We are a home-appliance brand with floor-care products in supermarkets and online. We want an entry-level robot vacuum and mop, made for us under contract, for flats with hard floors and low rugs.

1. Volume is 100,000 a year. Factory cost is to be US$ 27 or less with the battery, without adapter and mop pad.
2. The maker moulds plastics and assembles small appliances. Its largest press is 300 tonnes, and assembly is by hand with powered screwdrivers.
3. It sweeps, vacuums and wipes in one pass. We supply the loop-faced mop pad, cut to suit the underside; wet, it drags with about 1 N.
4. It cleans under furniture 85 mm off the floor, is no longer than 330 mm and weighs less than 1.5 kg.
5. It runs for 90 minutes on a charge, at 0.15 m/s or more on open floor.
6. Its rating is 3.6 V and 17 W at most, as printed across our range.
7. It charges within 6 hours from our 5 V, 1.2 A adapter, which has a 5.5 x 2.1 mm barrel plug.
8. It holds 50 g of household dust. The owner empties it and cleans the filter without tools.
9. Suction at the mouth is at least 350 Pa.
10. It fetches dirt out of corners and from along skirting boards.
11. It crosses door sills of 5 mm.
12. It must not drive forward down stairs, also in sunlight. It turns away from furniture ahead after a touch of 5 N or less.
13. A hand pressing on the middle of the top with 50 N must not stop or damage it.
14. One button starts it. A separate switch cuts the motors for storage and transport. We need no map and no app.
15. It must pass IEC 60335-2-2, and its battery IEC 62133-2.

# The design

**1. What the numbers ask for**

With 50 g of dust the robot weighs 1.40 kg, or 13.7 N. Three cases size it:
- **Sill.** If the two wheels carry everything, each lifts 6.9 N over a 5 mm edge. With a 64 mm wheel the lever is √(32² − 27²) = 17.2 mm, so each needs 0.12 N m.
- **Hand on the top.** 50 N plus the weight puts about 30 N on each wheel.
- **Energy.** The fan takes 1.7 A, the brush 0.3 A, wheels and electronics about 0.3 A: 2.3 A for 90 minutes.

**2. A slot and one side brush, no main brush**

The motors' highest load in running would have the fan at its cut-off of 2.4 A, both wheels stalled at 1 A each and the brush turning at 0.3 A. That is 4.7 A, or 16.9 W of the 17 W allowed, so the controller slows the fan to hold the motors to 16 W. A rotating main brush needs a fifth motor. The fan could give way to that too, but the cost aim leaves no room for it. A side brush therefore throws dirt into a 152 mm trough, which leads it to a 53 x 10 mm mouth. A soft lip brings the mouth down to 3 mm over the floor behind and 6.5 mm in front, so that crumbs pass in.

The battery is two 18650 cells in parallel, 4 Ah: 4 / 2.3 = 1.7 h. One 2 Ah cell would last 0.9 h.

**3. The bin drops out below**

A bin under a hinged lid would need the lid, a hinge and a latch, and would push the main board elsewhere. Here the bin pulls out downward by two finger pockets, and the board lies over it at 54 mm. The owner must turn the robot over to empty it; that is the price.

Air rises through a flap into the bin, passes the washable fabric in the bin's lid, crosses a hood and drops into a chamber under the fan. Closed-cell foam, squeezed by about 30%, seals the joints with the base.

The impeller is 60 mm across and sits on the motor's shaft. At 13,000 rpm its tips run at 41 m/s, and 1.2 x 41² is 2,000 Pa. A third of that would still be 670 Pa.

**4. Fixed wheels, and a tail that hangs clear**

Sprung wheel arms add pivots and springs on each side, which the cost aim rules out. Instead the robot stands on three points: two wheels 228 mm apart and a front roller 125 mm ahead of them. The rear roller hangs 5 mm off the floor, 75.5 mm behind the axle. The front roller can thus rise 5 x 125 / 75.5 = 8.3 mm before the tail touches and unloads the wheels.

I estimate the centre of mass 15 to 20 mm ahead of the axle. Starts are ramped over 0.4 s to keep the nose down.

**5. More torque from a cheap motor**

Each wheel has a 130-size motor giving 0.8 mN m in use and 2.8 at stall. Three spur stages of 3.5 to 1 give 43 to 1; at 75% efficiency that is 0.09 N m at stall, short of the sill's 0.12. A worm on a 36-tooth wheel, then 12 teeth on 42, gives 126 to 1:
- rated: 0.8 x 126 x 0.45 = 45 mN m a wheel, or 2.8 N of push for both, against 1 N of mop drag plus rolling;
- stall: 0.159 N m by the same sum, taken as 0.15;
- speed: 7,600 / 126 = 60 rpm, or 0.2 m/s.

The last stage has module 0.8. At stall its teeth carry 0.15 / 0.0168 = 9 N over 2.5 mm of width, about 15 MPa at the pinion's roots.

The wheel overhangs its nearer bush by 14 mm. At 30 N the 3.95 mm axle sees 420 N mm, or 70 MPa. That bush carries 48 N on 4 x 5 mm, 2.4 MPa.

The brush uses the three spur stages: 7,000 / 43 = 163 rpm and 15 mN m, which is 0.23 N at the tips.

**6. Knowing about walls and stairs**

The bumper covers the front 130 degrees and slides 4 mm on two posts. Two springs press with 0.8 N each. Two microswitches trip after 2.3 mm and tell left from right.

Three infrared sensors look at the floor: one near the bumper's right end, one close ahead of the left wheel and one in front. The two at the sides have housings 23 mm long. One of 34 mm would push the left sensor forward, where the brush's tufts pass under its eyes and could be taken for floor. Here its nearer eye is 70 mm from the brush's spindle, 4 mm outside the tufts' sweep, and the sensor still looks 47 mm ahead of the wheels' axle. The front one looks 19 mm ahead of the roller's axle, which leaves 94 ms at 0.2 m/s. Each reads the rise from dark to lit, so a detector blinded by sunlight counts as a drop.

**7. Carrying a hand past the fan motor**

The motor's tags end 2.4 mm under the top panel. Four struts on the fan's posts, joined in pairs by 6 mm beams, take the load to the base. I estimate about 1 mm of sag at 50 N.

**8. Leads and supply**

Battery, switch and fan have 22 AWG leads, the rest 26 AWG. The battery and switch plugs use two contacts a pole for the 4.7 A peak. The leads run under the top shell, and none crosses a moving joint. The slide switch at the rear rim cuts all drives.

**How it is made**
- **Housings, bin, wheel hubs, fan:** moulded ABS, cheap at 100,000 a year, with draft and near-even walls. The base is 272 mm across: 0.058 m² x 35 MPa is about 205 tonnes, inside the largest press.
- **Gears:** moulded acetal and PA6. The worm wheel's teeth are straight so that it leaves the mould; the worm touches them off their middle.
- **Worm:** turned brass. **Axle:** headed steel with rolled knurls. **Bumper springs:** coiled stainless wire.
- **Tyre and lip:** moulded TPE. **Fork, caster and brush gear case:** moulded acetal. **Rollers:** moulded PA6. **Brush hub:** moulded PP, drilled for its tufts.
- **Foam, felt, filter, flap, label:** die-cut.
- **Bought:** motors, battery pack, switches, socket, bushes, pins, screws, brush tufts and hook tape.

**Order of assembly**
1. Fit the front fork, rear caster and drop sensors to the base.
2. Build each drive, grease it, close it and press on its wheel. Push it in from below, screw it from above and add its cover.
3. Fit brush drive, fan, battery and bumper switches from above.
4. Lower the bumper ahead of its place, push it back, drop it on its posts and secure it with washers and screws.
5. Fit boards, power switch and socket, and plug in the leads.
6. Set the button, close the top with five screws from below, and tape on the panel.
7. Snap in the bin, stick in the felt ring and snap on the brush; add label and hook patches.

The bin and brush come off without tools. A drive comes out after the top shell is off.

**Check against the brief**
- Volume: not shown. Moulding suits it, but press cycles and hand-assembly time have to be worked out for 100,000 a year. Cost: not costed; it decides the fixed wheels, the missing main brush and steering by touch. A priced parts list must show the US$ 27 before release.
- Press: met, about 205 tonnes.
- Mop: four hook patches take the pad. Their hooks end 15.8 mm over the floor, so the pad you supply has to be thicker than that; can it be? Push is met at 2.8 N; grip with the pad on is to be tested.
- Height: met, 75 mm. Length: met, 297 mm from buffer to switch tab. Mass: met, 1.35 kg.
- Run time: not shown. The 1.7 h allow 0.3 A for wheels and electronics; at their rated 1.5 W each, the wheel motors alone take 0.8 A, and 4 / 2.8 = 1.4 h misses the 90 minutes. Their current with the mop on has to be measured, and the fan slowed or the pack enlarged if it comes near that; then to be tested with aged cells. Speed: met, 0.2 m/s.
- Rating: met in normal running, 2.3 to 2.8 A x 3.6 V = 8.3 to 10.1 W. Unchecked, stalled wheels would bring the motors to 16.9 W at 3.6 V and to 21 W on a fresh pack at 4.2 V, where hard-working wheels would pass 17 W even before they stall. So the controller multiplies the four motors' currents by the pack's voltage and slows the fan to hold them to 16 W, which leaves 1 W for the electronics. The fan has enough to give: at 4.2 V stalled wheels take 2.3 A and a jammed brush about 1 A, or 14 W. For a moment, until the controller reacts, the robot can still pass 17 W, so its reaction time has to be worked out and the peak tested.
- Charging: 4 Ah at 1 A, about 5 h with the taper; to be tested.
- Dust: about 85 cm² x 25 mm, or 0.2 litre, holds 50 g if the dust packs to 250 g a litre; to be tested. Emptying it and cleaning the filter without tools: met.
- Suction: to be tested.
- Corners: missed for about the last 28 mm of a square corner, although the brush reaches 23 mm beyond the bumper on the diagonal. When the bumper trips, the corner is 94 mm from the brush's spindle, and the tufts reach 66 mm. A brush that fills the gap would sweep under the front roller and its sensor; a new place for these has to be worked out first, and the model doesn't have it. May the gap stay? Skirting: not shown. The tufts sweep 73.5 + 66 = 139.5 mm sideways and the bumper's tip stands at 138.4 mm, so they reach the wall only while the robot is within 1.1 mm of it; tufts 5 mm shorter would miss it by about 4 mm. Their length tolerance, and a way to keep along the wall, must be settled first. How much they fetch from there is to be tested.
- Sill: missed on a low battery by calculation, otherwise to be tested. The stall torque of 0.15 N m covers the 0.12 for the lift and about 0.01 for the mop's drag, but a low battery or poor grip on the edge can use up that margin. At 3.0 V the stall torque falls to 0.15 x 3.0 / 3.6 = 0.125 N m, short of the 0.13 in all, so the drive needs a stronger motor or more reduction.
- Low rugs: to be tested; their drag and the mop's together must stay within the 2.8 N of push.
- Stairs: to be tested. Nothing looks backward, so reversing must stay on floor just crossed.
- Touch: the springs give 2 N at the trip point and the switches add a little; to be tested.
- 50 N on the top: to be tested.
- Button and power switch: met.
- Both standards: to be tested.

Other trade-offs: turns are timed, without encoders, so they vary with the floor. The flanks and rear feel no contact. The rear roller has only 0.5 mm of trail and skids in a turn. The brush has no slip clutch and relies on its current cut-off.

design.py (build123d, millimetres) builds the pieces and their assembly, and ends with product, the parts list, where each made piece names the folder of its shop programs. Its other words: bodies: what moves as one, the first standing still; joins: how the copies of a body hold; joints: a tree, each at 0 in the pose drawn; after: joints that move first; holds_by: the pair that keeps a setting, or hand, or load; stops: copies that meet at the end of a range; couples: gears, screws, belts and cables; followers: pushed along until they touch; rolls: how it runs on the floor; springs: their two ends; cables: drawn only; order: each copy with the way it comes from, and how far; show: about six seconds of the product at work; along: threaded on before the wire is fixed; limbs: a latch, tab or flap that bends as part of its piece; yearly: how many are made in a year; spec: the ratings, loads, sizes and flows of such a product; turn: leaves its place by turning; drives: what moves each axis; tools: tool points with their payload. Part 1 of 3:

FILE: design.py
"""Round sweeping, vacuuming and mopping robot, 3.6 V. It drives toward -y, and its left side is +x."""

import functools
import math

from build123d import *


# Mouldings and screws
WALL, THIN, DRAFT, RIB_DRAFT, GAP = 2, 1.6, 1, 0.6, 0.2
PILOT, CLEAR, BOSS = 2.3, 3.2, 6  # for 2.9 tapping screws
SMALL_PILOT, SMALL_CLEAR, SMALL_BOSS = 1.7, 2.4, 4.4  # for 2.2 tapping screws
WASHER_D, WASHER_T = 9, 0.8
PIN_D, PIN_PRESS, PIN_KNURL, PIN_RUN = 2, 1.97, 1.94, 2.2  # ISO 2338 pins, knurled pins and motor shafts, and their holes

# Body
BODY_R, UNDER, HEIGHT = 135, 17, 75
FLOOR, ROOT = UNDER + WALL, UNDER + WALL / 2
SEAM, RIM, LAP = 62, 2.5, 2
SEAM_R = BODY_R + (SEAM - UNDER) * math.tan(math.radians(DRAFT))
RAMP_R, APRON_R, RAMP_TOP, APRON_TOP, APRON_X, RAMP_Y = 127.5, 137, 24, 26, 91.5, -89
FRONT_OPEN_Y, RIM_STEP_Y = -90.5, -50  # the rim is open behind the bumper, and lower where the bumper's flange slides over it
WELLS = [(-18, -125), (-103, -26), (-111, 60), (-6, 119), (95.5, 86)]
WELL_D, WELL_TOP = 7.4, 46
DISC_Y, DISC_D = 23, 84
DISC_Z = 13
SPRUE_D, DIMPLE_D = 6, 10
LABEL_Y, LABEL_W, LABEL_H, LABEL_T, LABEL_SINK = 94, 64.5, 30, 0.2, 0.3
PATCH, PATCH_T, PATCH_ROWS = 25.5, 1.2, 17
PATCHES = [(s * x, y) for x, y in ((56.5, 2), (47.5, 92)) for s in (1, -1)]
PANEL_D, PANEL_T, SHELL_T, SHOULDER_R = 236, 2.2, 2.4, 8
CEILING = HEIGHT - PANEL_T - SHELL_T

# Drives: sizes of the gear case count from the axle, rearward and upward
DRIVE_X, AXLE_Y, WHEEL_D, WHEEL_X, WHEEL_W = 88.5, 14.5, 64, 114, 16.5
AXLE_Z = WHEEL_D / 2
TREAD_RIBS, TREAD_DEPTH, TREAD_RIB_W, RIM_D = 30, 1.2, 3.8, 55
TYRE_STRETCH = 0.022  # moulded so much under the rim
RIM_GROOVE, RIM_GROOVE_W = 0.8, 3.2  # the tyre's inner ring lies in it, and keeps it from walking off
WELL_HALF, WELL_IN, WELL_OUT, WELL_BULGE = 34.5, 103.8, 123, 3
COVER_W, COVER_FRONT, COVER_REAR, EAR_Y, EAR_D = 32, -16.5, 70.5, -20, 12
HUMP_R, CASE_W, CASE_WALL, CASE_TOP, CASE_REAR = 21, 18, 1.5, 29, 54
CASE_SOLE = FLOOR + GAP - AXLE_Z
COLLAR_R, COLLAR_END, SADDLE_R, SADDLE_X, SADDLE_W = 16.5, 14, 18.5, 12.4, 5.6
CASE_SCREWS = [(-2, 23.5), (21.5, -9.5), (36, 19.5)]
CASE_PEG, CASE_PEG_D = (36, -9.5), 2  # with the worm wheel's pin it lines up the two bushes
LUG_Y, LUG_X, LUG_W, LUG_H = 8, 10.8, 5.6, 9.5  # a lug on each half is screwed to the roof of the bay
BUSH_BORE, BUSH_D, BUSH_L = 4, 7, 5
AXLE_D, AXLE_FROM, AXLE_TO, AXLE_COLLAR_D, AXLE_COLLAR_T = BUSH_BORE - 0.05, -14, 31, 5, 1
KNURLS, GRIP = [(-6, 5), (24, 30)], 7.5
AXLE_STEP, AXLE_END_D = 22.5, 3.6  # the wheel's end is stepped down so that its knurl passes through the bush
PINION_TEETH, GEAR_TEETH, WORM_WHEEL_TEETH = 12, 42, 36  # 126 to 1 at the wheel, 43 to 1 at the brush
DRIVE_MODULE, FINE_MODULE, SHIFT, BACKLASH = 0.8, 0.5, 0.3, 0.1
WORM_PITCH_D, WORM_L, WORM_HUB_D, WORM_HUB_L, WORM_CHAMFER = 6, 9, 4.5, 4.5, 0.8
WORM_LEAD = math.pi * FINE_MODULE
IDLER_ANGLE, GEAR_PLAY = 50, 0.3
IDLER_Y, IDLER_Z = (DRIVE_MODULE * (PINION_TEETH + GEAR_TEETH) / 2 * f(math.radians(IDLER_ANGLE)) for f in (math.cos, math.sin))
WORM_Z = IDLER_Z - (FINE_MODULE * WORM_WHEEL_TEETH + WORM_PITCH_D) / 2
WORM_Y = IDLER_Y - WORM_L / 2
MOTOR_Y, MOTOR_L, MOTOR_D, MOTOR_FLATS = 25.5, 25, 20, 15  # 130-size motor
LEAD_Z = WORM_Z + 12
GEAR_HALF = CASE_W / 2 - CASE_WALL - GEAR_PLAY
GEAR_SEAT = GEAR_HALF - AXLE_COLLAR_T - 0.1  # where the final gear meets the axle's collar
WHEEL_SHAFT_L, FINE_KNURL_D, WORM_PILOT_D = 9.5, 2.04, 1.6

# Bin
BIN_FRONT, BIN_BACK, LIP_Y, BOX_FRONT = -98.5, -28.5, -24.5, -93.5
BIN_LEFT, BIN_RIGHT, BIN_CORNER_X, TROUGH_Y = -104.5, 63, 46, -42.5
KEEL_Z, STEP_Z, STEPS_Y = 9, 13, (-68.5, -65.5, -58.5, -55.5)
TROUGH_X, TROUGH_L, TROUGH_W, TROUGH_Z = -21, 156, 22, 11
INLET_L, INLET_W, INSERT_L, INSERT_W, RIVET_X = 53, 10, 78, 16, 34.5
LIP_Z, LIP_FRONT_Z = 3, 6.5  # the mouth is higher in front, to take crumbs in and ride up on a sill
SLOTS, PIPS = [(-60, -66.5), (40, -66.5)], [(-58.5, LIP_Y - 1.4), (17, LIP_Y - 1.4)]
FINGER_X, FINGER_W, FINGER_FRONT, FINGER_TOP = 37.5, 18, -120, 38
BOX_TOP, ROOF, RISER_TOP = 44.3, 48, 32
ROOF_TOP, SILL = ROOF + WALL, FINGER_TOP + WALL
LATCH_W, BEAD_X = 12, (-58.5, 40)
FLAP_T, FLAP_PEG_Y, FLAP_HINGE_Y = 0.5, -35.2, -37.2
FLAP_PEGS = [(-16, FLAP_PEG_Y), (16, FLAP_PEG_Y)]
PEG_D, PEG_HEAD_D, PEG_HEAD_H, FILTER_T = 2, 3.6, 0.8, 0.5
GASKET_W, SEAL_T, SEAL_GAP = 4, 2, 1.4  # all gaskets are closed-cell EPDM foam, squeezed by 30% at about 30 kPa
SEAL_RIB_W, SEAL_RIB_INSET = 1.2, 2.8  # the rib under the bay's roof that presses into the bin's gasket
CATCH_X, CATCH_W, CATCH_FROM, CATCH_TO = 20, 8, 1.5, 3.8  # windows in the box that the filter frame snaps into, down from its rim
PORT = (-25, 25, -46, -34)

# Side brush: sizes of its gear case count from the spindle, along the train
BRUSH_X, BRUSH_Y, RECESS_D, RECESS_TOP = 73.5, -86.5, 51, 21
HUB_D, HUB_Z, HUB_T, HUB_TOP, SKIRT_D, SKIRT_NOTCH = 27, 8, 5.2, 18.8, 29.4, 7
TUFTS, TUFT_ANGLE, TUFT_FAN, TUFT_D, SWEEP_R = 6, 17, 15, 3, 66
TUFT_Z, TUFT_DEPTH, TUFT_DROOP = 10.6, 6, 17  # the holes slope down, so that the tips would hang 5 mm below the floor
TUFT_PLACES = [360 * (k + 0.5) / TUFTS for k in range(TUFTS)]
BLADE_L, BLADE_W, BLADE_SLIT = 5, 3.2, 2  # the spindle's flat end, which fits the hub two ways
BARB_W, BARB_R, BARB_HOLE_Z, BARB_HOLE_D = 1.4, 2.85, 11, 2.5  # its barbs, and the cross hole that they snap into either way
BARB_Z, BARB_HOLE_END = BARB_HOLE_Z + 0.4, -BARB_R - 1
TRAIN_ANGLE, TRAIN_STEP = 65, FINE_MODULE * (PINION_TEETH + GEAR_TEETH) / 2
TRAIN_Z, TRAIN_RISE, GEAR_T, TRAIN_W = 26.5, 3.5, 3, 27
TRAIN_SOLE, TRAIN_LID = RECESS_TOP + WALL, 38.5
TRAIN_EARS = [(27, 17.5), (27, -17.5)]
SPINDLE_D, SPIGOT_D, STUB_D = 6, 10, 3.5
CAN_D, BRUSH_MOTOR_L, FAN_MOTOR_L, FACE_SCREW_R = 24.4, 12.5, 30.8, 8.5  # 300-size and 370-size motors
BRUSH_MOTOR_BOSS, FAN_MOTOR_BOSS, FACE_HOLE_L, TAG_L = 6.2, 6.45, 4, 3
BRUSH_SHAFT_L, FAN_SHAFT_L, PINION_L, PINION_BORE_L = 6.5, 10, 4.8, 4

# Fan
FAN_Y, FAN_SOLE, FAN_LID, IMPELLER_D, EYE_D, BLADES = 28, 22, 35, 60, 28, 7
SHROUD_GAP, SHROUD_T, SHROUD_NECK, BLADE_H, BACK_T = 1.2, 1.2, 2.5, 5.4, 1.4
IMPELLER_Z = FAN_SOLE + WALL + SHROUD_GAP + SHROUD_T
DUCT_HALF, DUCT_FRONT, DUCT_R, HOOD_TOP = 27, BIN_BACK + 3.5, BODY_R - RIM - 0.1, 61
HOOD_FRONT, BAY_BACK = PORT[2] - 2.4, BIN_BACK + 0.5 + WALL - (ROOF_TOP - ROOT) * math.tan(math.radians(DRAFT))
STRUTS, BEAM_H = [(44, 2), (-46, 2), (40, 51), (-47, 51)], 6
FAN_POSTS = [*STRUTS, (-56, 88)]
VENT_X, VENTS, VENT_PITCH, VENT_W = -37, 8, 4.6, 2.8

# Rollers
ROLLER_D, ROLLER_W, FRONT_ROLLER_Y, FORK_SCREW_Y = 19, 8.4, -110.5, -123.5
FORK_W, FORK_FRONT, FORK_REAR, FORK_TOP = 20, -133, -104.5, 23
CASTER_X, CASTER_Y, CASTER_D, TRAIL = 78.8, 89.5, 25, 0.5
REAR_LIFT = 5  # the rear roller stands off the floor, so that both wheels still carry with the front roller 8 mm up on a sill
REAR_AXLE_Z, STEM_D = ROLLER_D / 2 + REAR_LIFT, 6
CASTER_TIP, CASTER_TOP, STEM_TOP = REAR_AXLE_Z - 4, REAR_AXLE_Z + 12.5, REAR_AXLE_Z + 20.5

# Bumper
BUMPER_R, BUMPER_IN, BUMPER_ARC, BUMPER_Z, BUMPER_TRAVEL, BUMPER_ROCK = 155, 141.5, 130, 20, 4, 2
BUMPER_TOP, STRIP_Z = SEAM - 2 * GAP, APRON_TOP + GAP
FLANGE_R, FLANGE_CHAMFER = SEAM_R - 5.5, 0.8  # a slanting hit swings the far end 3.2 out, and leaves it under the top shell
STRIP_T = 3.2
BUFFER_Z, BUFFER_H, BUFFER_T, BUFFER_ARC = 35, 10, 1.5, 124
STRIP_SCREW_R, STRIP_SCREW_ANGLE, STRIP_NOTCH_Y, STRIP_NOTCH_R = 147.5, 57, -98, 144.5
GUIDE_X, GUIDE_Y, GUIDE_D, GUIDE_TOP = 57, -114, 5.6, STRIP_Z + STRIP_T + 0.3
SPRING_D, SPRING_WIRE, SPRING_L, SPRING_FREE, SPRING_COILS, SPRING_Y = 6.5, 0.4, 22, 30, 10, -144.5
SPRING_Z, SPRING_ROOM = STRIP_Z + STRIP_T + SPRING_D / 2 + 0.1, SPRING_D + 2 * GAP  # the springs push at the height of the guides
SEAT_Y, SEAT_LIP = SPRING_Y + SPRING_L, 2.5
SWITCH_Y, SWITCH_T, SWITCH_PEG, LEVER_X, LEVER_Y, LEVER_ANGLE = -112.5, 5.8, 3.25, -5.5, -5.7, 20
SWITCH_Z, SWITCH_HOLE = SILL + 6.5, 2.1
PUSHER_X, PUSHER_Y = 44, -123.2  # a switch trips at 10 degrees of its lever, 2.3 of the bumper's 4 mm

# Drop sensors: x, y and angle of each window
SENSORS = [(-104, -73, 126), (122.6, -33, 75)]  # the left one lies between the brush's sweep and the wheel
FRONT_SENSOR = (0, -129.3, 180)
SENSOR_W, SENSOR_SCREW, SENSOR_END, SENSOR_T, WINDOW_L = 8.6, -8.7, 10, 3, 11
EYE_X, TUNNEL_W = 2.9, 4.8  # emitter and detector each look down a tunnel of their own
SENSOR_BOARD_Z, SENSOR_BOARD_T, SENSOR_BOARD, SENSOR_PADS = 32, 1, (-12, 10, -3.5, 3.5), [(7, -1.9), (8.6, 0), (7, 1.9)]

# Electrics
BOARD_X, BOARD_Y, BOARD_Z, BOARD_L, BOARD_W, BOARD_T = -10, -72, 54, 104, 46, 1.6
BOARD_HOLES = [(x, y) for x in (-48, 48) for y in (-19, 19)]
BOARD_TOP = BOARD_Z + BOARD_T
KEY_X, KEY_H, KEY_TRAVEL, PLUNGER_D, SOUNDER_X = 10, 8, 0.3, 3.5, 29
BUTTON_D, BUTTON_FLANGE, BUTTON_PLAY = 18, 2.5, 0.5
JST = {"PH": (2, 4.5, 6, 8), "XH": (2.5, 5.8, 7, 9.8)}  # pitch, width, height of the socket, height with its plug
SOCKETS = {  # series, ways, and x, y and angle on the board; pack and switch take two contacts a pole
    "battery": ("XH", 5, 36.5, 18, 0), "switch": ("XH", 4, 21.5, 18, 0), "fan": ("XH", 2, 10, 18, 0),
    "left wheel": ("PH", 2, 47, 10, 90), "brush": ("PH", 2, 47, -10, 90), "left drop": ("PH", 3, 47, 0, 90),
    "right wheel": ("PH", 2, -47, 10, 90), "charger": ("PH", 4, -47, 0, 90), "right drop": ("PH", 3, -47, -10, 90),
    "left bumper": ("PH", 2, 32, -18.5, 0), "front drop": ("PH", 3, 10, -18.5, 0), "right bumper": ("PH", 2, -12, -18.5, 0),
}
CHARGER_X, CHARGER_Y, CHARGER_W, CHARGER_L, CHARGER_HOLES = -77, -54, 24, 34, [(0, -13.5), (0, 13.5)]
CHARGER_SOCKETS = {"inlet": ("PH", 2, -8, 6, 90), "outlet": ("PH", 4, 8, -6, 90)}
PACK_X, PACK_Y, PACK_L, PACK_W, PACK_H, PAD_T, STRAP_SPAN = 25, 91, 68, 37.5, 19, 2, 48
PACK_Z = FLOOR + 0.7 * PAD_T
SLIDER_X, SLIDER_Z, SLIDER_T, SLIDER_TRAVEL, SLIDER_NECK = -1.5, 57.6, 4, 3, 8
POWER_X, POWER_Y, POWER_Z, POWER_SPAN = 13, 124.5, 54.5, 19
JACK_ANGLE, JACK_Z, JACK_R = 198, 48, 135.5
COMB_Y, COMB = -30, {"fan": 0, "switch": 11.5, "battery": 22.5}  # where the thick leads cross the hood
CORE_D = {"PH": 1, "XH": 1.3}  # 26 and 22 AWG

ADD, CUT = Mode.ADD, Mode.SUBTRACT
SIDES = (1, -1)
SECTION = Plane.XZ  # revolved sections are drawn as radius and height
DRIVES = [Plane.YZ.offset(s * DRIVE_X).location * Pos(AXLE_Y, AXLE_Z) for s in SIDES]
TRAIN = Pos(BRUSH_X, BRUSH_Y) * Rot(Z=TRAIN_ANGLE)
DISC, FAN = Pos(0, DISC_Y), Pos(0, FAN_Y)
TUFT_HOLE = Plane(Pos(HUB_D / 2, 0) * Rot(Y=TUFT_DROOP) * Plane.YZ.location)  # its mouth, seen from the hub's axis at that height
SENSOR_PLACES = [Pos(x, y) * Rot(Z=angle) for x, y, angle in (*SENSORS, FRONT_SENSOR)]
JACK = Rot(Z=JACK_ANGLE) * Pos(JACK_R, 0, JACK_Z) * Rot(Y=90 + DRAFT)


def polar(r, angle):
    return r * math.cos(math.radians(angle)), r * math.sin(math.radians(angle))


STRIP_SCREWS = [polar(STRIP_SCREW_R, -90 + k * STRIP_SCREW_ANGLE) for k in (-1, 0, 1)]
BOARD_POSTS = [(BOARD_X + x, BOARD_Y + y) for x, y in BOARD_HOLES] + [(CHARGER_X + x, CHARGER_Y + y) for x, y in CHARGER_HOLES]
STRAP_POSTS = [(PACK_X, PACK_Y + s * STRAP_SPAN / 2) for s in SIDES]
POWER_POSTS = [(POWER_X + s * POWER_SPAN / 2, POWER_Y) for s in SIDES]
SWITCH_PEGS, SWITCH_POSTS = ([(s * (FINGER_X + k * SWITCH_PEG), SWITCH_Y) for s in SIDES] for k in SIDES)
GUIDES = [(s * GUIDE_X, GUIDE_Y) for s in SIDES]
TRAIN_POSTS = [tuple((TRAIN * Pos(ear)).position)[:2] for ear in TRAIN_EARS]
LUGS = [(s * DRIVE_X + half * LUG_X, AXLE_Y + LUG_Y) for s in SIDES for half in SIDES]


# ---- Sketches

def discs(d, *centres):
    with BuildSketch() as sketch:
        with Locations(*(centres or [(0, 0)])):
            Circle(d / 2)
    return sketch.sketch


def shape(*corners):
    """A polygon; a third number rounds that corner."""
    with BuildSketch() as sketch:
        with BuildLine():
            Polyline(*[c[:2] for c in corners], close=True)
        make_face()
        for x, y, r in (c for c in corners if len(c) > 2 and c[2]):
            fillet(sketch.vertices().sort_by_distance((x, y, 0))[0], r)
    return sketch.sketch


def rect(x0, x1, y0, y1, r=0):
    return shape((x0, y0, r), (x1, y0, r), (x1, y1, r), (x0, y1, r))


def centred(w, h, x=0, y=0, r=0):
    return rect(x - w / 2, x + w / 2, y - h / 2, y + h / 2, r)


def oval(length, width, x=0, y=0, angle=0):
    with BuildSketch() as sketch:
        with Locations((x, y)):
            SlotOverall(length, width, rotation=angle)
    return sketch.sketch


def grown(outline, by):
    with BuildSketch() as sketch:
        add(outline)
        if by:
            offset(amount=by)
    return sketch.sketch


def rounded(outline, r):
    with BuildSketch() as sketch:
        add(outline)
        fillet(sketch.vertices(), r)
    return sketch.sketch


def front_arc(r0, r1, arc, inset=0, corner=0):
    """Part of a ring, centred on the front; inset moves its ends in, corner rounds its outer corners."""
    x, y = polar(2 * r1, arc / 2 - 90)
    apex = -inset / math.sin(math.radians(arc / 2))
    with BuildSketch() as sketch:
        add((discs(2 * r1) - discs(2 * r0)) & shape((0, apex), (-x, y + apex), (-x, -2 * r1), (x, -2 * r1), (x, y + apex)))
        if corner:
            fillet([v for v in sketch.vertices() if math.hypot(v.X, v.Y) > r1 - 0.1 and v.Y < -1], corner)
    return sketch.sketch


def hexagon(across_flats, angle=0):
    with BuildSketch() as sketch:
        RegularPolygon(across_flats / 2, 6, major_radius=False, rotation=angle)
    return sketch.sketch


@functools.cache
def teeth(count, module, shift=0):
    """Involute teeth of 20 degrees, one of them on +x."""
    pitch, pressure = count * module / 2, math.radians(20)
    base, tip, root = pitch * math.cos(pressure), pitch + module * (1 + shift), pitch - module * (1.25 - shift)
    involute = lambda a: math.tan(a) - a
    thick = module * (math.pi / 2 + 2 * shift * math.tan(pressure)) - BACKLASH / 2
    half = lambda r: math.degrees(thick / (2 * pitch) + involute(pressure) - involute(math.acos(min(base / r, 1))))
    low = max(base, root)
    flank = (low, (low + tip) / 2, tip)
    tooth = [Edge.make_three_point_arc(*[polar(r, s * half(r)) for r in flank]) for s in SIDES]
    tooth += [Edge.make_line(polar(root, s * half(low)), polar(low, s * half(low))) for s in SIDES if low > root]
    tooth += [Edge.make_line(polar(tip, -half(tip)), polar(tip, half(tip))), Edge.make_line(polar(root, half(low)), polar(root, 360 / count - half(low)))]
    with BuildSketch() as sketch:
        make_face([edge.rotate(Axis.Z, 360 * k / count) for k in range(count) for edge in tooth])
    return sketch.sketch


# ---- Features

def prism(outline, z0, z1, draft=0, on=Plane.XY):
    """The outline extruded from z0 to z1, narrowing by the draft on its way; it isn't yet part of the piece."""
    neutral = Plane((0, 0, z0), z_dir=(0, 0, z1 - z0))
    solids = [Solid.extrude(Pos(Z=z0) * face, (0, 0, z1 - z0)) for face in outline.faces()]
    if draft:
        solids = [s.draft([f for f in s.faces() if abs(f.normal_at().Z) < 0.5], neutral, draft) for s in solids]
    return on.location * Part(solids)


def pad(outline, z0, z1, draft=0, on=Plane.XY):
    add(prism(outline, z0, z1, draft, on))


def pocket(outline, z0, z1, draft=0, on=Plane.XY):
    add(prism(outline, z0, z1, draft, on), mode=CUT)


def turned(section, mode=ADD):
    """A section of radius and height, revolved about z."""
    add(revolve((SECTION * section).faces(), Axis.Z, mode=Mode.PRIVATE), mode=mode)


def posts(centres, z0, z1, d=BOSS, draft=RIB_DRAFT):
    """Bosses from z0 that are d across at their free end z1."""
    pad(discs(d + 2 * abs(z1 - z0) * math.tan(math.radians(draft)), *centres), z0, z1, draft)


def pilots(centres, z0, z1, d=PILOT, land=9):
    """Holes from their mouth at z0 to z1: a lead-in, a straight land, and draft beyond it."""
    way, rest = math.copysign(1, z1 - z0), max(abs(z1 - z0) - land, 0)
    beyond = [(d / 2 - rest * math.tan(math.radians(DRAFT)), z1)] if rest else []
    with Locations(*centres):
        turned(shape((0, z0), (d / 2 + 0.3, z0), (d / 2, z0 + 0.3 * way), (d / 2, z1 - rest * way), *beyond, (0, z1)), CUT)


def lead_guide(socket, x, y, z, top=CEILING - GAP):
    """Two teeth from z that grip a lead running along y; the top shell closes the slot between them."""
    series, ways, *_ = SOCKETS[socket]
    half = (1.1 * ways - 0.1) * CORE_D[series] / 2
    for side in SIDES:
        pad(centred(THIN, 6, x + side * (half + THIN / 2), y), z, top, RIB_DRAFT)


def axle_seat(z0, z1, d):
    """A wide bore from its mouth at z0 that leads in to the land which grips the axle's knurl."""
    r, land = d / 2 - 0.025, z1 - GRIP
    turned(shape((0, z0), (r + 0.65, z0), (r + 0.45, land - 0.5), (r, land), (r, z1), (0, z1)), CUT)


# ---- Base pan

def bin_plan(front, back):
    """The bin's trapezoid with its two round ends, cut off at front and back."""
    slant, tuck = (BIN_LEFT + 73.5) / (TROUGH_Y - BIN_FRONT), 0.5 * (back - TROUGH_Y)
    return shape((-73.5 + slant * (front - BIN_FRONT), front, 3), (BIN_CORNER_X, front, 3), (BIN_CORNER_X, -73, 20),
                 (BIN_RIGHT, TROUGH_Y, 14), (BIN_RIGHT - tuck, back, 3), (BIN_LEFT + tuck, back, 3), (BIN_LEFT, TROUGH_Y, 14))


def cover_plan(gap=0):
    """The drive cover with its ear, about x = 0."""
    half, ear = COVER_W / 2, EAR_D / 2
    plate = shape((-half, COVER_REAR, 2), (-half, COVER_FRONT, 2), (-ear, COVER_FRONT, 1.5), (-ear, EAR_Y), (ear, EAR_Y),
                  (ear, COVER_FRONT, 1.5), (half, COVER_FRONT, 2), (half, COVER_REAR, 2))
    return grown(plate + (discs(EAR_D, (0, EAR_Y)) & rect(-half, half, EAR_Y - EAR_D, EAR_Y)), gap)


def sensor_plan(gap=0):
    half, start = SENSOR_W / 2, SENSOR_SCREW - SENSOR_W / 2
    return grown(shape((start, -half, 3), (SENSOR_END - 3.5, -half), (SENSOR_END - 3.5, 0.7 - half), (SENSOR_END, 0.7 - half),
                       (SENSOR_END, half - 0.7), (SENSOR_END - 3.5, half - 0.7), (SENSOR_END - 3.5, half), (start, half, 3)), gap)


def finger_plan(side, wall=0):
    half = FINGER_W / 2 + wall
    return shape((side * FINGER_X - half, BIN_FRONT + 1), (side * FINGER_X - half, FINGER_FRONT - wall, half - 0.5),
                 (side * FINGER_X + half, FINGER_FRONT - wall, half - 0.5), (side * FINGER_X + half, BIN_FRONT + 1))


def fork_plan(wall=0):
    return rect(-FORK_W / 2 - wall, FORK_W / 2 + wall, FORK_FRONT - wall, FORK_REAR + wall, 1.5 + wall)


def ramp(lift=0):
    """What the front ramp takes off the underside: a cone that runs out in a flat facet at each end."""
    slope, run = (RAMP_TOP - UNDER) / (APRON_R - RAMP_R), 20
    facet = (RAMP_TOP - UNDER) / (math.sqrt(APRON_R**2 - APRON_X**2) + RAMP_Y)
    with BuildPart() as part:
        turned(shape((RAMP_R - run, UNDER + lift - slope * run), (RAMP_R + run, UNDER + lift - slope * run), (RAMP_R + run, UNDER + lift + slope * run)))
        wedge = shape((RAMP_Y + run, UNDER + lift - facet * run), (RAMP_Y - 4 * run, UNDER + lift - facet * run), (RAMP_Y - 4 * run, UNDER + lift + 4 * facet * run))
        add(prism(wedge, -BUMPER_R, BUMPER_R, on=Plane.YZ), mode=Mode.INTERSECT)
    return part.part


@functools.cache
def base_skin():
    """The base's outside as one solid: drum, front apron with its ramp, and the disc under the fan."""
    with BuildPart() as part:
        turned(shape((0, UNDER), (BODY_R, UNDER, 0.8), (SEAM_R, SEAM), (0, SEAM)))
        apron = discs(2 * APRON_R) & shape((-107, -80), (-63, -140), (63, -140), (107, -80))
        pad(apron, APRON_TOP, UNDER + 1, DRAFT)
        add(ramp(), mode=CUT)
        with Locations(DISC):
            turned(shape((0, DISC_Z), (DISC_D / 2 - 0.4, DISC_Z, 1.5), (DISC_D / 2, UNDER), (0, UNDER)))
    return part.part


def arch(wall=0):
    """The round over the tyre, right across the body."""
    half, r = WELL_HALF + wall, WELL_HALF - 0.3 + wall
    side = shape((AXLE_Y - half, UNDER), (AXLE_Y + half, UNDER), (AXLE_Y + half - 0.86, AXLE_Z + r, r - 0.4), (AXLE_Y - half + 0.86, AXLE_Z + r, r - 0.4))
    return prism(side, -BUMPER_R, BUMPER_R, on=Plane.YZ)


def wheel_well(side, wall=0):
    """Barrelled outboard, round over the tyre."""
    bulge_r = (WELL_HALF**2 + WELL_BULGE**2) / (2 * WELL_BULGE)
    plan = discs(2 * (bulge_r + wall), (side * (WELL_OUT + WELL_BULGE - bulge_r), AXLE_Y)) & centred(40, 2 * WELL_HALF + 12, side * (WELL_IN - wall + 20), AXLE_Y)
    return prism(plan, ROOT if wall else UNDER, HEIGHT, RIB_DRAFT) & arch(wall)


def mudguard(side):
    """The wall that shuts the well off from the inside; it runs into the rim at its rear corner"""
    rear = AXLE_Y + WELL_HALF + 4
    corner = prism(rect(side * (WELL_OUT - 2), side * BODY_R, AXLE_Y, rear) & discs(2 * BODY_R - 2), ROOT, SEAM, RIB_DRAFT)
    narrow = prism(shape((AXLE_Y + 18, ROOT), (rear, ROOT), (rear, SEAM), (AXLE_Y + 26, SEAM)), -BODY_R, BODY_R, on=Plane.YZ)
    return wheel_well(side, THIN) + (corner & narrow & arch(THIN))


def finger_pocket(side):
    """Its roof is blended into the walls, and chamfered where the bin's latch slides by."""
    with BuildPart() as part:
        pad(finger_plan(side), UNDER, FINGER_TOP, DRAFT)
        fillet(part.edges().group_by(Axis.Z)[-1].sort_by(Axis.Y)[:-1], 3)
        lead_in = shape((BIN_FRONT - 2.4, FINGER_TOP - 1), (BIN_FRONT + 0.5, FINGER_TOP - 1), (BIN_FRONT + 0.5, FINGER_TOP + 1.9))
        pad(lead_in, side * FINGER_X - LATCH_W / 2 - 1, side * FINGER_X + LATCH_W / 2 + 1, on=Plane.YZ)
    return part.part


def spring_seat(side):
    """An upright channel on the finger pocket's nose: the spring's end slides down it as the bumper goes on"""
    x, half = side * FINGER_X, SPRING_ROOM / 2 + GAP
    block = prism(rect(x - half - THIN, x + half + THIN, SEAT_Y - SEAT_LIP, FINGER_FRONT + 1), UNDER, SILL, RIB_DRAFT)
    return block - prism(rect(x - half, x + half, SEAT_Y - 2 * SEAT_LIP, SEAT_Y + 0.1), SILL, UNDER, RIB_DRAFT)


def drive_bay(side, wall=0):
    x0, x1 = sorted((side * (DRIVE_X - 15 - wall), side * (DRIVE_X + 14 + wall)))
    return prism(rect(x0, x1, AXLE_Y - HUMP_R - 2 - wall, AXLE_Y + CASE_REAR + 1 + wall, 0 if wall else 2), ROOT if wall else UNDER, AXLE_Z + CASE_TOP + wall, DRAFT)


def brush_recess(wall=0):
    r = RECESS_D / 2 + wall
    return Pos(BRUSH_X, BRUSH_Y) * prism(discs(2 * r), UNDER, RECESS_TOP + wall, 25)


@functools.cache
def base_recesses():
    """All that opens in the underside."""
    with BuildPart() as part:
        pad(grown(bin_plan(BIN_FRONT, BIN_BACK), 0.5), UNDER, ROOF, DRAFT)
        pad(grown(bin_plan(BIN_FRONT, BIN_BACK), 1.1), UNDER, UNDER + 2.5, 14)  # lead-in, and room for the bin's floor while its beads pass
        pocket(box_plan(SEAL_RIB_INSET - SEAL_RIB_W / 2) - box_plan(SEAL_RIB_INSET + SEAL_RIB_W / 2), ROOF, BOX_TOP + THIN + SEAL_GAP)
        pad(discs(DIMPLE_D, (0, DISC_Y)) - discs(SPRUE_D + 1, (0, DISC_Y)), DISC_Z, DISC_Z + 0.2)  # mark round the sprue
        pad(discs(WELL_D, *WELLS), UNDER, WELL_TOP, RIB_DRAFT)
        add(brush_recess())
        pad(fork_plan(), UNDER, FORK_TOP, DRAFT)
        pad(discs(13, (0, FRONT_ROLLER_Y + 3.7)), UNDER, FLOOR + 1, DRAFT)
        pad(discs(CASTER_D + 0.8, (CASTER_X, CASTER_Y)), UNDER, CASTER_TOP, DRAFT)
        pad(centred(LABEL_W + 2.5, LABEL_H + 2, 0, LABEL_Y, 1.5), UNDER, UNDER + LABEL_SINK)
        with Locations(Rot(Z=JACK_ANGLE)):  # groove under the charging socket
            pad(centred(2.2, 29, 131.2, 0), UNDER, UNDER + 0.8)
        with Locations(*SENSOR_PLACES[:2]):
            pad(sensor_plan(GAP), UNDER, UNDER + SENSOR_T)
        for side in SIDES:
            add([finger_pocket(side), wheel_well(side), drive_bay(side)])
            pad(centred(10, 2 * COLLAR_R + 3, side * (WELL_IN - 1), AXLE_Y), UNDER, AXLE_Z + COLLAR_R + 1, DRAFT)
            with Locations((side * DRIVE_X, 0)):
                pad(cover_plan(GAP), UNDER, FLOOR)
                pad(discs(EAR_D - 2, (0, EAR_Y)), FLOOR, FLOOR + WALL)
    return part.part


def keyhole(inset, front):
    """The round under the fan, with a neck toward the bin's bay."""
    half = DUCT_HALF + WALL - inset
    return discs(DISC_D - 2 * inset, (0, DISC_Y)) + rect(-half, half, front, DISC_Y)


def front_opening():
    opening = prism(rect(-BUMPER_R, BUMPER_R, -BUMPER_R, FRONT_OPEN_Y), SEAM, APRON_TOP, DRAFT)
    return opening + prism(rect(-BUMPER_R, BUMPER_R, -BUMPER_R, RIM_STEP_Y), SEAM, BUMPER_TOP - WALL - 2 * GAP, DRAFT)


def vents():
    """Exhaust slots in the rear wall"""
    slots = [centred(VENT_W, FAN_LID - FAN_SOLE - WALL, VENT_X + (k - (VENTS - 1) / 2) * VENT_PITCH, (FAN_LID + FAN_SOLE + WALL) / 2, 1) for k in range(VENTS)]
    return prism(Sketch(slots), -BUMPER_R, -110, on=Plane.XZ)


@functools.cache
def make_base():
    inner = SEAM_R - RIM
    with BuildPart() as part:
        add(base_skin())
        add(prism(discs(2 * inner), SEAM, FLOOR, DRAFT) - ramp(1.25 * WALL), mode=CUT)
        pocket(discs(2 * inner + RIM + GAP), SEAM, SEAM - LAP)
        add(front_opening(), mode=CUT)

        # walls round the recesses
        pad(grown(bin_plan(BIN_FRONT, BIN_BACK), 0.5 + WALL), ROOT, ROOF_TOP, DRAFT)
        pad(discs(CASTER_D + 0.8 + 2 * WALL, (CASTER_X, CASTER_Y)), ROOT, CASTER_TOP + WALL, DRAFT)
        near_rim = [prism(discs(WELL_D + 2 * THIN, *WELLS), UNDER, WELL_TOP + WALL, RIB_DRAFT), brush_recess(WALL),
                    prism(rect(-FORK_W / 2 - THIN, FORK_W / 2 + THIN, FORK_FRONT - THIN, BIN_FRONT - 1, 2), UNDER, FORK_TOP + WALL, DRAFT),
                    prism(discs(GUIDE_D + 2.6, *GUIDES), UNDER, APRON_TOP, RIB_DRAFT), *[spring_seat(side) for side in SIDES],
                    *[at * prism(centred(26.5, SENSOR_W + 3.6, -1.5, 0, 2), UNDER, UNDER + SENSOR_T + THIN, DRAFT) for at in SENSOR_PLACES[:2]]]
        within = prism(discs(2 * BODY_R - 1), UNDER + 1, SEAM) - ramp(1)
        add([wall & within for wall in near_rim])
        for side in SIDES:
            pad(finger_plan(side, THIN), ROOT, SILL, DRAFT)
            add(drive_bay(side, THIN))
            add(mudguard(side))
            with Locations((side * DRIVE_X, 0)):
                pad(rect(-COVER_W / 2 - WALL, COVER_W / 2 + WALL, EAR_Y - EAR_D / 2 - 1.5, COVER_REAR + THIN, 2), ROOT + 0.5, FLOOR + THIN)
                pad(discs(EAR_D + 1.5, (0, EAR_Y)), FLOOR, FLOOR + WALL + THIN, DRAFT)
                posts([(0, EAR_Y)], FLOOR, FLOOR + 11)

        # chamber under the fan, with its neck to the bin's bay
        pad(rounded(keyhole(0, BIN_BACK), 1), FLOOR, FAN_SOLE - SEAL_GAP, DRAFT)
        pocket(rounded(keyhole(WALL, BIN_BACK + WALL + 0.6), 1), FAN_SOLE - SEAL_GAP, FLOOR, DRAFT)
        with Locations(DISC):
            turned(shape((0, DISC_Z + WALL), (DISC_D / 2 - WALL - 0.6, DISC_Z + WALL, 0.5), (DISC_D / 2 - WALL - 0.2, FLOOR), (0, FLOOR)), CUT)
        pad(centred(30, THIN, VENT_X, 105), FLOOR, FAN_SOLE - GAP, DRAFT)

        # posts, seats and ribs
        posts(FAN_POSTS, FLOOR, FAN_LID)
        for x, y in FAN_POSTS:  # shoulders: the fan's screws clamp its housing between these and its cover
            pad(centred(THIN, BOSS + 4, x, y), FLOOR, FAN_SOLE, DRAFT)
        posts(STRAP_POSTS, FLOOR, PACK_Z + PACK_H)
        posts(TRAIN_POSTS, FLOOR, TRAIN_LID - THIN)
        posts(POWER_POSTS, FLOOR, POWER_Z, SMALL_BOSS)
        pad(centred(POWER_SPAN, THIN, POWER_X, POWER_Y), FLOOR, POWER_Z - 12, RIB_DRAFT)
        posts(BOARD_POSTS, ROOF_TOP, BOARD_Z, SMALL_BOSS + 1)
        posts([(BOARD_X + KEY_X, BOARD_Y + side * 10) for side in SIDES], ROOF_TOP, BOARD_Z, 3)
        posts(GUIDES, APRON_TOP, GUIDE_TOP, GUIDE_D, 0)
        posts([(CASTER_X, CASTER_Y)], CASTER_TOP + WALL, STEM_TOP - GAP, STEM_D + 4)
        posts([(0, FORK_SCREW_Y)], FORK_TOP + WALL, FORK_TOP + 7, SMALL_BOSS)
        for side in SIDES:
            pad(centred(THIN, PACK_W - 10, PACK_X + side * (PACK_L / 2 + 0.85), PACK_Y), FLOOR, FLOOR + 12, RIB_DRAFT)
            for x in (PACK_X - 20, PACK_X + 20):
                pad(centred(14, THIN, x, PACK_Y + side * (PACK_W / 2 + 0.75)), FLOOR, FLOOR + 13, RIB_DRAFT)
            lead_guide("left wheel", side * DRIVE_X, COVER_REAR - 15, AXLE_Z + CASE_TOP + THIN)
        posts(SWITCH_POSTS, SILL, SWITCH_Z, SMALL_BOSS)
        posts(SWITCH_PEGS, SILL, SWITCH_Z, 3.4)
        posts(SWITCH_PEGS, SWITCH_Z, SWITCH_Z + 3, SWITCH_HOLE - GAP)
        for at, z in zip(SENSOR_PLACES, (UNDER + SENSOR_T, UNDER + SENSOR_T, FORK_TOP + 1)):
            with Locations(at):
                pad(centred(2 * EYE_X + TUNNEL_W + 2.4, TUNNEL_W + 2.8, r=1.2), z, SENSOR_BOARD_Z, RIB_DRAFT)
                pad(oval(SMALL_BOSS + 3, SMALL_BOSS + GAP, SENSOR_SCREW + 1.4), z, SENSOR_BOARD_Z, RIB_DRAFT)
                pocket(Sketch([centred(TUNNEL_W, TUNNEL_W + 0.4, side * EYE_X, 0, 0.3) for side in SIDES]), SENSOR_BOARD_Z, z - 1, RIB_DRAFT)
        webs = [Rot(Z=math.degrees(math.atan2(y, x))) * rect(math.hypot(x, y), BODY_R - 1, -half, half) for (x, y), half in ((WELLS[2], 3), (WELLS[4], 5.6))]
        webs += [Pos(WELLS[2]) * rect(0, 8.5, -3.5, 3.5), Pos(WELLS[1]) * shape((-5.6, 5.6), (-5.6, -3, 3), (-1.6, -10), (9, -1), (5.6, 2), (5.6, 5.6))]
        for web in webs:  # tie the wells to the walls beside them
            pad(web, ROOT, WELL_TOP + THIN, RIB_DRAFT)
        for chamber_d, top in (DISC_D - WALL, FAN_SOLE - SEAL_T), (DISC_D + 1, FAN_SOLE):
            pad(Sketch([centred(2 * DRIVE_X - 31, 1.4, 0, DISC_Y + k * 28) for k in (-1, 0, 1)]) - discs(chamber_d, (0, DISC_Y)) - keyhole(WALL, BIN_BACK), ROOT, top, DRAFT)
        pad(Sketch([Rot(Z=angle) * rect(80, BODY_R - 1, -0.7, 0.7) for angle in (128, 140)]), ROOT, FAN_SOLE + 1, DRAFT)

        with Locations(*SENSOR_PLACES[:2]):  # low rim round the screw end of each sensor
            pad(sensor_plan(GAP + 1.1) & rect(SENSOR_SCREW - SENSOR_W, WINDOW_L / 2, -SENSOR_W, SENSOR_W), UNDER, UNDER - 0.3)
            pocket(sensor_plan(GAP), UNDER, UNDER - 0.3)
        add(base_recesses(), mode=CUT)

        # ways through the walls
        pocket(rect(*PORT, 3), ROOF_TOP, ROOF)
        pocket(discs(SPIGOT_D + GAP, (BRUSH_X, BRUSH_Y)), TRAIN_SOLE, RECESS_TOP)
        pilots([(CASTER_X, CASTER_Y)], CASTER_TOP, STEM_TOP, STEM_D + 0.3)
        add(vents(), mode=CUT)
        pocket(centred(SLIDER_NECK + SLIDER_TRAVEL, 8, SLIDER_X + SLIDER_TRAVEL / 2, BODY_R), SEAM, SLIDER_Z - GAP, RIB_DRAFT)
        with Locations(Rot(Z=JACK_ANGLE)):
            pocket(shape((-4.4, SEAM), (-4.1, JACK_Z - 4.1, 4), (4.1, JACK_Z - 4.1, 4), (4.4, SEAM)), BODY_R - 5, BODY_R + 5, on=Plane.YZ)
        for side in SIDES:
            pocket(centred(LATCH_W + 2, 4.5, side * FINGER_X, BIN_FRONT - 1.4), ROOF_TOP, SILL, DRAFT)
            pocket(centred(10, 9, side * DRIVE_X, COVER_REAR - 0.5), AXLE_Z + CASE_TOP + THIN, FLOOR, RIB_DRAFT)
        for x in BEAD_X:
            pocket(centred(LATCH_W + 2, 4.5, x, BIN_BACK + 1.4), ROOF_TOP, FINGER_TOP, DRAFT)

        # screw holes
        pocket(discs(CLEAR, *WELLS), WELL_TOP, WELL_TOP + WALL)
        pocket(discs(SMALL_CLEAR, *LUGS), AXLE_Z + CASE_TOP, AXLE_Z + CASE_TOP + THIN)
        pilots(FAN_POSTS, FAN_LID, FLOOR + 1)
        pilots(STRAP_POSTS, PACK_Z + PACK_H, FLOOR + 2)
        pilots(TRAIN_POSTS, TRAIN_LID - THIN, FLOOR + 1)
        pilots(GUIDES, GUIDE_TOP, FLOOR + 0.2)
        pilots(POWER_POSTS, POWER_Z, POWER_Z - 10, SMALL_PILOT)
        pilots(SWITCH_POSTS, SWITCH_Z, FINGER_TOP + 1.2, SMALL_PILOT - 0.1)
        pilots(BOARD_POSTS, BOARD_Z, ROOF + 1, SMALL_PILOT)
        pilots([(s * DRIVE_X, EAR_Y) for s in SIDES], FLOOR + WALL, FLOOR + 11)
        pilots([(0, FORK_SCREW_Y)], FORK_TOP, FORK_TOP + 7, SMALL_PILOT)
        for at, z in zip(SENSOR_PLACES, (UNDER + SENSOR_T, UNDER + SENSOR_T, FORK_TOP + WALL)):
            pilots([at * Pos(SENSOR_SCREW, 0)], SENSOR_BOARD_Z, z, SMALL_PILOT)
    return part.part


def make_label():
    with BuildPart() as part:
        pad(centred(LABEL_W, LABEL_H, r=2.5), 0, LABEL_T)
    return part.part


def make_hook_patch():
    """Four of them take the mop, a thick pad that is an accessory; the robot stands without it."""
    with BuildPart() as part:
        pad(centred(PATCH, PATCH), 0, -PATCH_T / 2)
        with GridLocations(0, PATCH / PATCH_ROWS, 1, PATCH_ROWS):
            pad(centred(PATCH, 0.7), -PATCH_T / 2, -PATCH_T)
    return part.part


# ---- Top

def make_top_shell():
    inner, seat, lean = SEAM_R - RIM, HEIGHT - PANEL_T, 0.4
    with BuildPart() as part:
        turned(shape((0, seat), (PANEL_D / 2 + GAP, seat), (PANEL_D / 2 + GAP, HEIGHT), (SEAM_R - lean, HEIGHT, SHOULDER_R), (SEAM_R, SEAM), (inner, SEAM),
                     (inner - lean, HEIGHT - RIM, SHOULDER_R - RIM), (PANEL_D / 2 + 5, HEIGHT - RIM), (PANEL_D / 2 + 2, CEILING), (0, CEILING)))
        lap = discs(2 * inner + RIM - GAP) - discs(2 * inner)
        pad(lap - rect(-BUMPER_R, BUMPER_R, -BUMPER_R, RIM_STEP_Y + 1) - centred(36, 20, 3, BODY_R), SEAM, SEAM - LAP + GAP)
        with Locations(Rot(Z=JACK_ANGLE)):  # tongue that closes the notch over the charging socket
            pad(centred(1.5, 8.2, JACK_R - 1, 0), SEAM, JACK_Z + 4.2, RIB_DRAFT)
        posts(WELLS, HEIGHT - RIM, WELL_TOP + WALL)
        pilots(WELLS, WELL_TOP + WALL, CEILING - 2)
        for x, y in STRUTS:  # struts on the fan's screws, and two beams between them, keep a load on the top off the fan motor
            pad(centred(8, 2, x, y) + centred(2, 8, x, y), CEILING, FAN_LID + THIN + 2.6, RIB_DRAFT)
        for (left, y), (right, _) in STRUTS[:2], STRUTS[2:]:
            pad(rect(right, left, y - 0.7, y + 0.7), CEILING, CEILING - BEAM_H, RIB_DRAFT)
        for angle in range(165, 256, 30):  # ribs, where no thick leads run
            with Locations(Rot(Z=angle)):
                pad(rect(30, 95, -0.7, 0.7), CEILING, CEILING - 2)
        pocket(discs(CAN_D + 6, (0, FAN_Y)), seat, CEILING - 2)
        pocket(discs(10, (BOARD_X + SOUNDER_X, BOARD_Y)), seat, CEILING - 2)
        with Locations((BOARD_X + KEY_X, BOARD_Y)):  # its chamfer finds the button
            hole = BUTTON_D / 2 + 0.5
            turned(shape((0, seat), (hole, seat), (hole, CEILING + 1), (hole + 1, CEILING), (hole + 1, CEILING - 2), (0, CEILING - 2)), CUT)
    return part.part


def make_top_panel():
    with BuildPart() as part:
        turned(shape((0, 0), (PANEL_D / 2, 0), (PANEL_D / 2, PANEL_T, 0.8), (PANEL_D / 2 - 14, PANEL_T), (PANEL_D / 2 - 14.5, PANEL_T - 0.4),
                     (PANEL_D / 2 - 15.5, PANEL_T - 0.4), (PANEL_D / 2 - 16, PANEL_T), (0, PANEL_T)))
        with Locations((BOARD_X + KEY_X, BOARD_Y)):
            turned(shape((0, 0), (BUTTON_D / 2 + 0.3, 0), (BUTTON_D / 2 + 0.3, 0.8), (BUTTON_D / 2 + 4, PANEL_T), (0, PANEL_T)), CUT)
        with Locations((BOARD_X + SOUNDER_X, BOARD_Y)):  # sound holes
            pocket(discs(2, (0, 0), *[polar(3.6, angle) for angle in range(0, 360, 60)]), 0, PANEL_T)
    return part.part


def make_button():
    """A clear cap that the lamps shine through; its hollow stem is pushed on the key's plunger down to a step, and its flange lies under the top shell."""
    flange = CEILING - BUTTON_PLAY
    r, top, step, bore = BUTTON_D / 2, HEIGHT - flange, BOARD_TOP + KEY_H - flange, PLUNGER_D / 2 - 0.01
    with BuildPart() as part:
        turned(shape((0, top), (r - 0.05, top, 1), (r, 0), (r + BUTTON_FLANGE, 0), (r + BUTTON_FLANGE, -1.2), (r - 1.5, -1.2), (r - 1.6, top - THIN), (3, top - THIN), (2.85, step - 3),
                     (bore + 0.3, step - 3), (bore, step - 2.7), (bore, step), (1.3, step), (1.2, top - THIN), (0, top - THIN)))
    return part.part


def make_power_slider():
    """The tab at the rear rim; its arm reaches in to the slide switch."""
    neck, wall_in, wall_out = SLIDER_NECK / 2 - 0.05, SEAM_R - RIM - 1.8, SEAM_R + 0.3
    with BuildPart() as part:
        pad(shape((-7, wall_out), (-neck, wall_out), (-neck, wall_in), (-7.5, wall_in), (-7.5, wall_in - 1.5), (POWER_X + 4, wall_in - 1.5), (POWER_X + 4, wall_in), (neck, wall_in),
                  (neck, wall_out), (7, wall_out), (7, wall_out + 2.4), (4, wall_out + 5), (-4, wall_out + 5), (-7, wall_out + 2.4)), 0, SLIDER_T, RIB_DRAFT)
        pad(shape((-neck, wall_in - 1), (POWER_X - 3.7, POWER_Y - 3.7, 1), (POWER_X + 3.7, POWER_Y - 3.7, 1), (POWER_X + 3.7, wall_in - 1)), 0, 2.8)
        pocket(centred(3.1, 3.2, POWER_X, POWER_Y), 0, SLIDER_T)
    return part.part


# ---- Bumper

@functools.cache
def bumper_skin():
    with BuildPart() as part:
        pad(front_arc(RAMP_R, BUMPER_R, BUMPER_ARC, corner=6), BUMPER_Z, BUMPER_TOP, DRAFT)
        fillet(part.edges().group_by(Axis.Z)[-1].filter_by(lambda e: math.hypot((e @ 0.5).X, (e @ 0.5).Y) > RAMP_R + 3), 4)
        pocket(discs(2 * BUMPER_IN), BUMPER_Z, BUMPER_TOP - WALL, RIB_DRAFT)
        # the top runs on as a flange under the top shell; its chamfered edge is notched for that shell's post and over the guides' washers
        post = (WELLS[0][0], WELLS[0][1] - BUMPER_TRAVEL / 2)
        for centres, r in ([(0, 0)], FLANGE_R), ([post], BOSS / 2 + BUMPER_TRAVEL / 2 + 0.6), (GUIDES, WASHER_D / 2 + 0.5):
            with Locations(*centres):
                turned(shape((0, BUMPER_Z), (r, BUMPER_Z), (r, BUMPER_TOP - FLANGE_CHAMFER), (r + FLANGE_CHAMFER, BUMPER_TOP), (0, BUMPER_TOP)), CUT)
    return part.part

def make_bumper():
    under = BUMPER_TOP - WALL
    with BuildPart() as part:
        add(bumper_skin())
        with BuildPart(mode=CUT) as room:
            pad(front_arc(RAMP_R, BUMPER_R - WALL, BUMPER_ARC, WALL, corner=4), BUMPER_Z, under, DRAFT)
            fillet(room.edges().group_by(Axis.Z)[-1].filter_by(lambda e: math.hypot((e @ 0.5).X, (e @ 0.5).Y) > RAMP_R + 3), 2)
        # a rib that keeps each spring down in its trough, and a rib to each switch
        for side in SIDES:
            pad(rect(side * FINGER_X - 0.8, side * FINGER_X + 0.8, SPRING_Y + 1, -BODY_R + 4), under, SPRING_Z + SPRING_ROOM / 2, RIB_DRAFT)
            pad(rect(side * PUSHER_X - 0.8, side * PUSHER_X + 0.8, -147, PUSHER_Y + 0.1), under - 1, SWITCH_Z + 0.5, RIB_DRAFT)
            pad(rect(side * PUSHER_X - 0.8, side * PUSHER_X + 0.8, -146, PUSHER_Y + 0.1), under - 1, under)
        posts(STRIP_SCREWS, under, STRIP_Z + STRIP_T, SMALL_BOSS - GAP)
        for k in (-1, -0.45, 0, 0.45, 1):
            with Locations(Rot(Z=-90 + k * STRIP_SCREW_ANGLE)):
                pad(rect(STRIP_SCREW_R + 1, BUMPER_R - 1.7, -0.8, 0.8), under - 1, STRIP_Z + STRIP_T, RIB_DRAFT)
                pad(rect(STRIP_SCREW_R + 1, BUMPER_R - 2, -0.8, 0.8), under - 1, under)
        pilots(STRIP_SCREWS, STRIP_Z + STRIP_T, STRIP_Z + STRIP_T + 9, SMALL_PILOT)
    return part.part


def make_bumper_strip():
    with BuildPart() as part:
        plate = front_arc(APRON_R - 4, BUMPER_R - WALL - 0.4, BUMPER_ARC, WALL + 0.4, corner=4)
        pad(plate - (discs(2 * STRIP_NOTCH_R) & rect(-BUMPER_R, BUMPER_R, STRIP_NOTCH_Y, 0)), 0, STRIP_T)
        pocket(rect(-7.5, 7.5, -APRON_R - 2, -RAMP_R, 2) + (rect(-27, 27, -APRON_R, 0) & discs(2 * APRON_R - 2)), 0, STRIP_T)
        for x, y in GUIDES:  # slotted tongues
            pad(oval(29.6, 16, x, y - 7.7, 90), 0, STRIP_T)
            pocket(centred(GUIDE_D + 1, GUIDE_D + BUMPER_TRAVEL, x, y - BUMPER_TRAVEL / 2, 2), 0, STRIP_T)
        clear = SEAT_Y - SEAT_LIP - BUMPER_TRAVEL - 0.4
        for side in SIDES:  # a trough for each spring, and room for its seat
            pocket(rect(side * FINGER_X - 6, side * FINGER_X + 6, clear, -RAMP_R + 5), 0, STRIP_T)
            trough = rect(side * FINGER_X - SPRING_ROOM / 2, side * FINGER_X + SPRING_ROOM / 2, SPRING_Y, clear)
            walls = rect(side * FINGER_X - SPRING_ROOM / 2 - THIN, side * FINGER_X + SPRING_ROOM / 2 + THIN, SPRING_Y - THIN, clear - 0.4)
            pad(walls - trough, STRIP_T, STRIP_T + SPRING_D, RIB_DRAFT)
        pocket(discs(SMALL_CLEAR, *STRIP_SCREWS), 0, STRIP_T)
        for d, r, angles in (10, 145.3, (11, 19, 30.5)), (6, 147.5, (5.5, 24, 43)):  # ejector marks
            pocket(discs(d, *[polar(r, -90 + s * angle) for angle in angles for s in SIDES]), 0, 0.2)
    return part.part


BUFFER_R = BUMPER_R - (BUFFER_Z - BUMPER_Z) * math.tan(math.radians(DRAFT))


def make_buffer_strip():
    with BuildPart() as part:
        pad(front_arc(BUFFER_R, BUFFER_R + BUFFER_T, BUFFER_ARC), 0, BUFFER_H)
    return part.part


def make_bumper_spring():
    with BuildPart() as part:
        pad(discs(SPRING_D) - discs(SPRING_D - 2 * SPRING_WIRE), 0, SPRING_L)
    return part.part


def make_microswitch():
    """Subminiature snap switch, lying flat about its two holes"""
    with BuildPart() as part:
        pad(rect(-6.4, 6.4, -5, 1.5), -SWITCH_T / 2, SWITCH_T / 2)
        for x in (-5, 0, 5):
            pad(centred(0.9, 3, x, 3), -0.25, 0.25)
        for s in SIDES:
            pad(centred(1.6, 1.6, LEVER_X, LEVER_Y + 0.1), s * 2.1, s * SWITCH_T / 2)
        pocket(discs(SWITCH_HOLE, (-SWITCH_PEG, 0), (SWITCH_PEG, 0)), -SWITCH_T / 2, SWITCH_T / 2)
    return part.part


def make_microswitch_lever():
    with BuildPart() as part:
        pad(discs(1.2), -2.05, 2.05)
        pad(rect(0, 15, -0.15, 0.15), -2, 2)
    return part.part


# ---- Drop sensors

def eye_plan(inset=0):
    """An opening each for emitter and detector; the bar between them keeps the emitter's light from the detector"""
    return Sketch([rect(side * (0.6 + inset), side * (WINDOW_L / 2 - 1 - inset), inset - 2.3, 2.3 - inset, 0.5) for side in SIDES])


def make_sensor_housing():
    with BuildPart() as part:
        pad(sensor_plan(), 0, SENSOR_T)
        pocket(rect(SENSOR_SCREW - SENSOR_W / 2 + 1, WINDOW_L / 2, -SENSOR_W / 2 + 1, SENSOR_W / 2 - 1) & grown(sensor_plan(), -0.95), 0, SENSOR_T - 1.4)
        pocket(eye_plan(), 0, SENSOR_T)
        pocket(discs(SMALL_CLEAR, (SENSOR_SCREW, 0)), 0, SENSOR_T)
        pad(centred(1.2, SENSOR_W - 1.6, 7.4, 0), 0, -0.5)  # grip rib
    return part.part


def make_sensor_window():
    with BuildPart() as part:
        pad(centred(WINDOW_L - 0.2, SENSOR_W - 2.2, r=0.3), 0, -1.2)
        pad(eye_plan(0.1), 0, 1.3)
    return part.part


def make_drop_board():
    """Carries a pulsed infrared emitter and a phototransistor with a daylight filter"""
    with BuildPart() as part:
        pad(rect(*SENSOR_BOARD), 0, SENSOR_BOARD_T)
        pocket(discs(SMALL_CLEAR, (SENSOR_SCREW, 0)), 0, SENSOR_BOARD_T)
    return part.part


# ---- Rollers

def roller(hub_d, hub_l):
    r, half = ROLLER_D / 2, ROLLER_W / 2
    with BuildPart() as part:
        with BuildSketch(SECTION):
            with BuildLine():
                ThreePointArc((r - 1.2, -half), (r, 0), (r - 1.2, half))
                side = [(r - 1.2, half), (r - 2.6, half), (r - 2.7, 1), (hub_d / 2 + 0.15, 1), (hub_d / 2, hub_l / 2),
                        (PIN_RUN / 2 + 0.08, hub_l / 2), (PIN_RUN / 2, 0.3 * hub_l)]
                Polyline(*side, *[(x, -z) for x, z in side[::-1]])
            make_face()
        revolve(axis=Axis.Z)
    return part.part


def make_front_roller():
    return roller(5, ROLLER_W + 0.4)


def make_rear_roller():
    return roller(4.2, 17.6)


def make_front_fork():
    """Two cheeks under a plate; the front drop sensor looks through its nose."""
    half, inner, axle = FORK_W / 2 - 0.6, ROLLER_W / 2 + 0.5, ROLLER_D / 2
    plate = FORK_TOP - THIN
    cheek = shape((FORK_FRONT + 2, plate), (FORK_FRONT + 2.3, plate - 3, 2), (FRONT_ROLLER_Y - 6, axle - 3.6, 9),
                  (FORK_REAR - 0.9, axle - 3.6, 3.5), (FORK_REAR - 0.6, plate))
    with BuildPart() as part:
        pad(grown(fork_plan(), -0.35), plate, FORK_TOP)
        for side in SIDES:
            blade = prism(rect(side * inner, side * (half - 0.6), FORK_FRONT, FORK_REAR), plate, 0, RIB_DRAFT)
            with BuildPart() as blended:
                add(blade & prism(cheek, -half, half, on=Plane.YZ))
                flanks = blended.faces().filter_by(lambda f: abs(f.normal_at().X) > 0.9)
                fillet(flanks.edges().filter_by(lambda e: e.center().Z < plate - 0.1), 0.8)
        pad(rect(-inner - 0.5, inner + 0.5, FORK_FRONT + 0.9, FORK_SCREW_Y - 2.6), plate, plate - 1.5)
        pocket(centred(8.6, 3.6, *FRONT_SENSOR[:2], 0.5), FORK_TOP, plate - 1.5)
        pocket(discs(SMALL_CLEAR, (0, FORK_SCREW_Y)), FORK_TOP, plate)
        pocket(discs(PIN_KNURL, (FRONT_ROLLER_Y, axle)), -half, half, on=Plane.YZ)
    return part.part
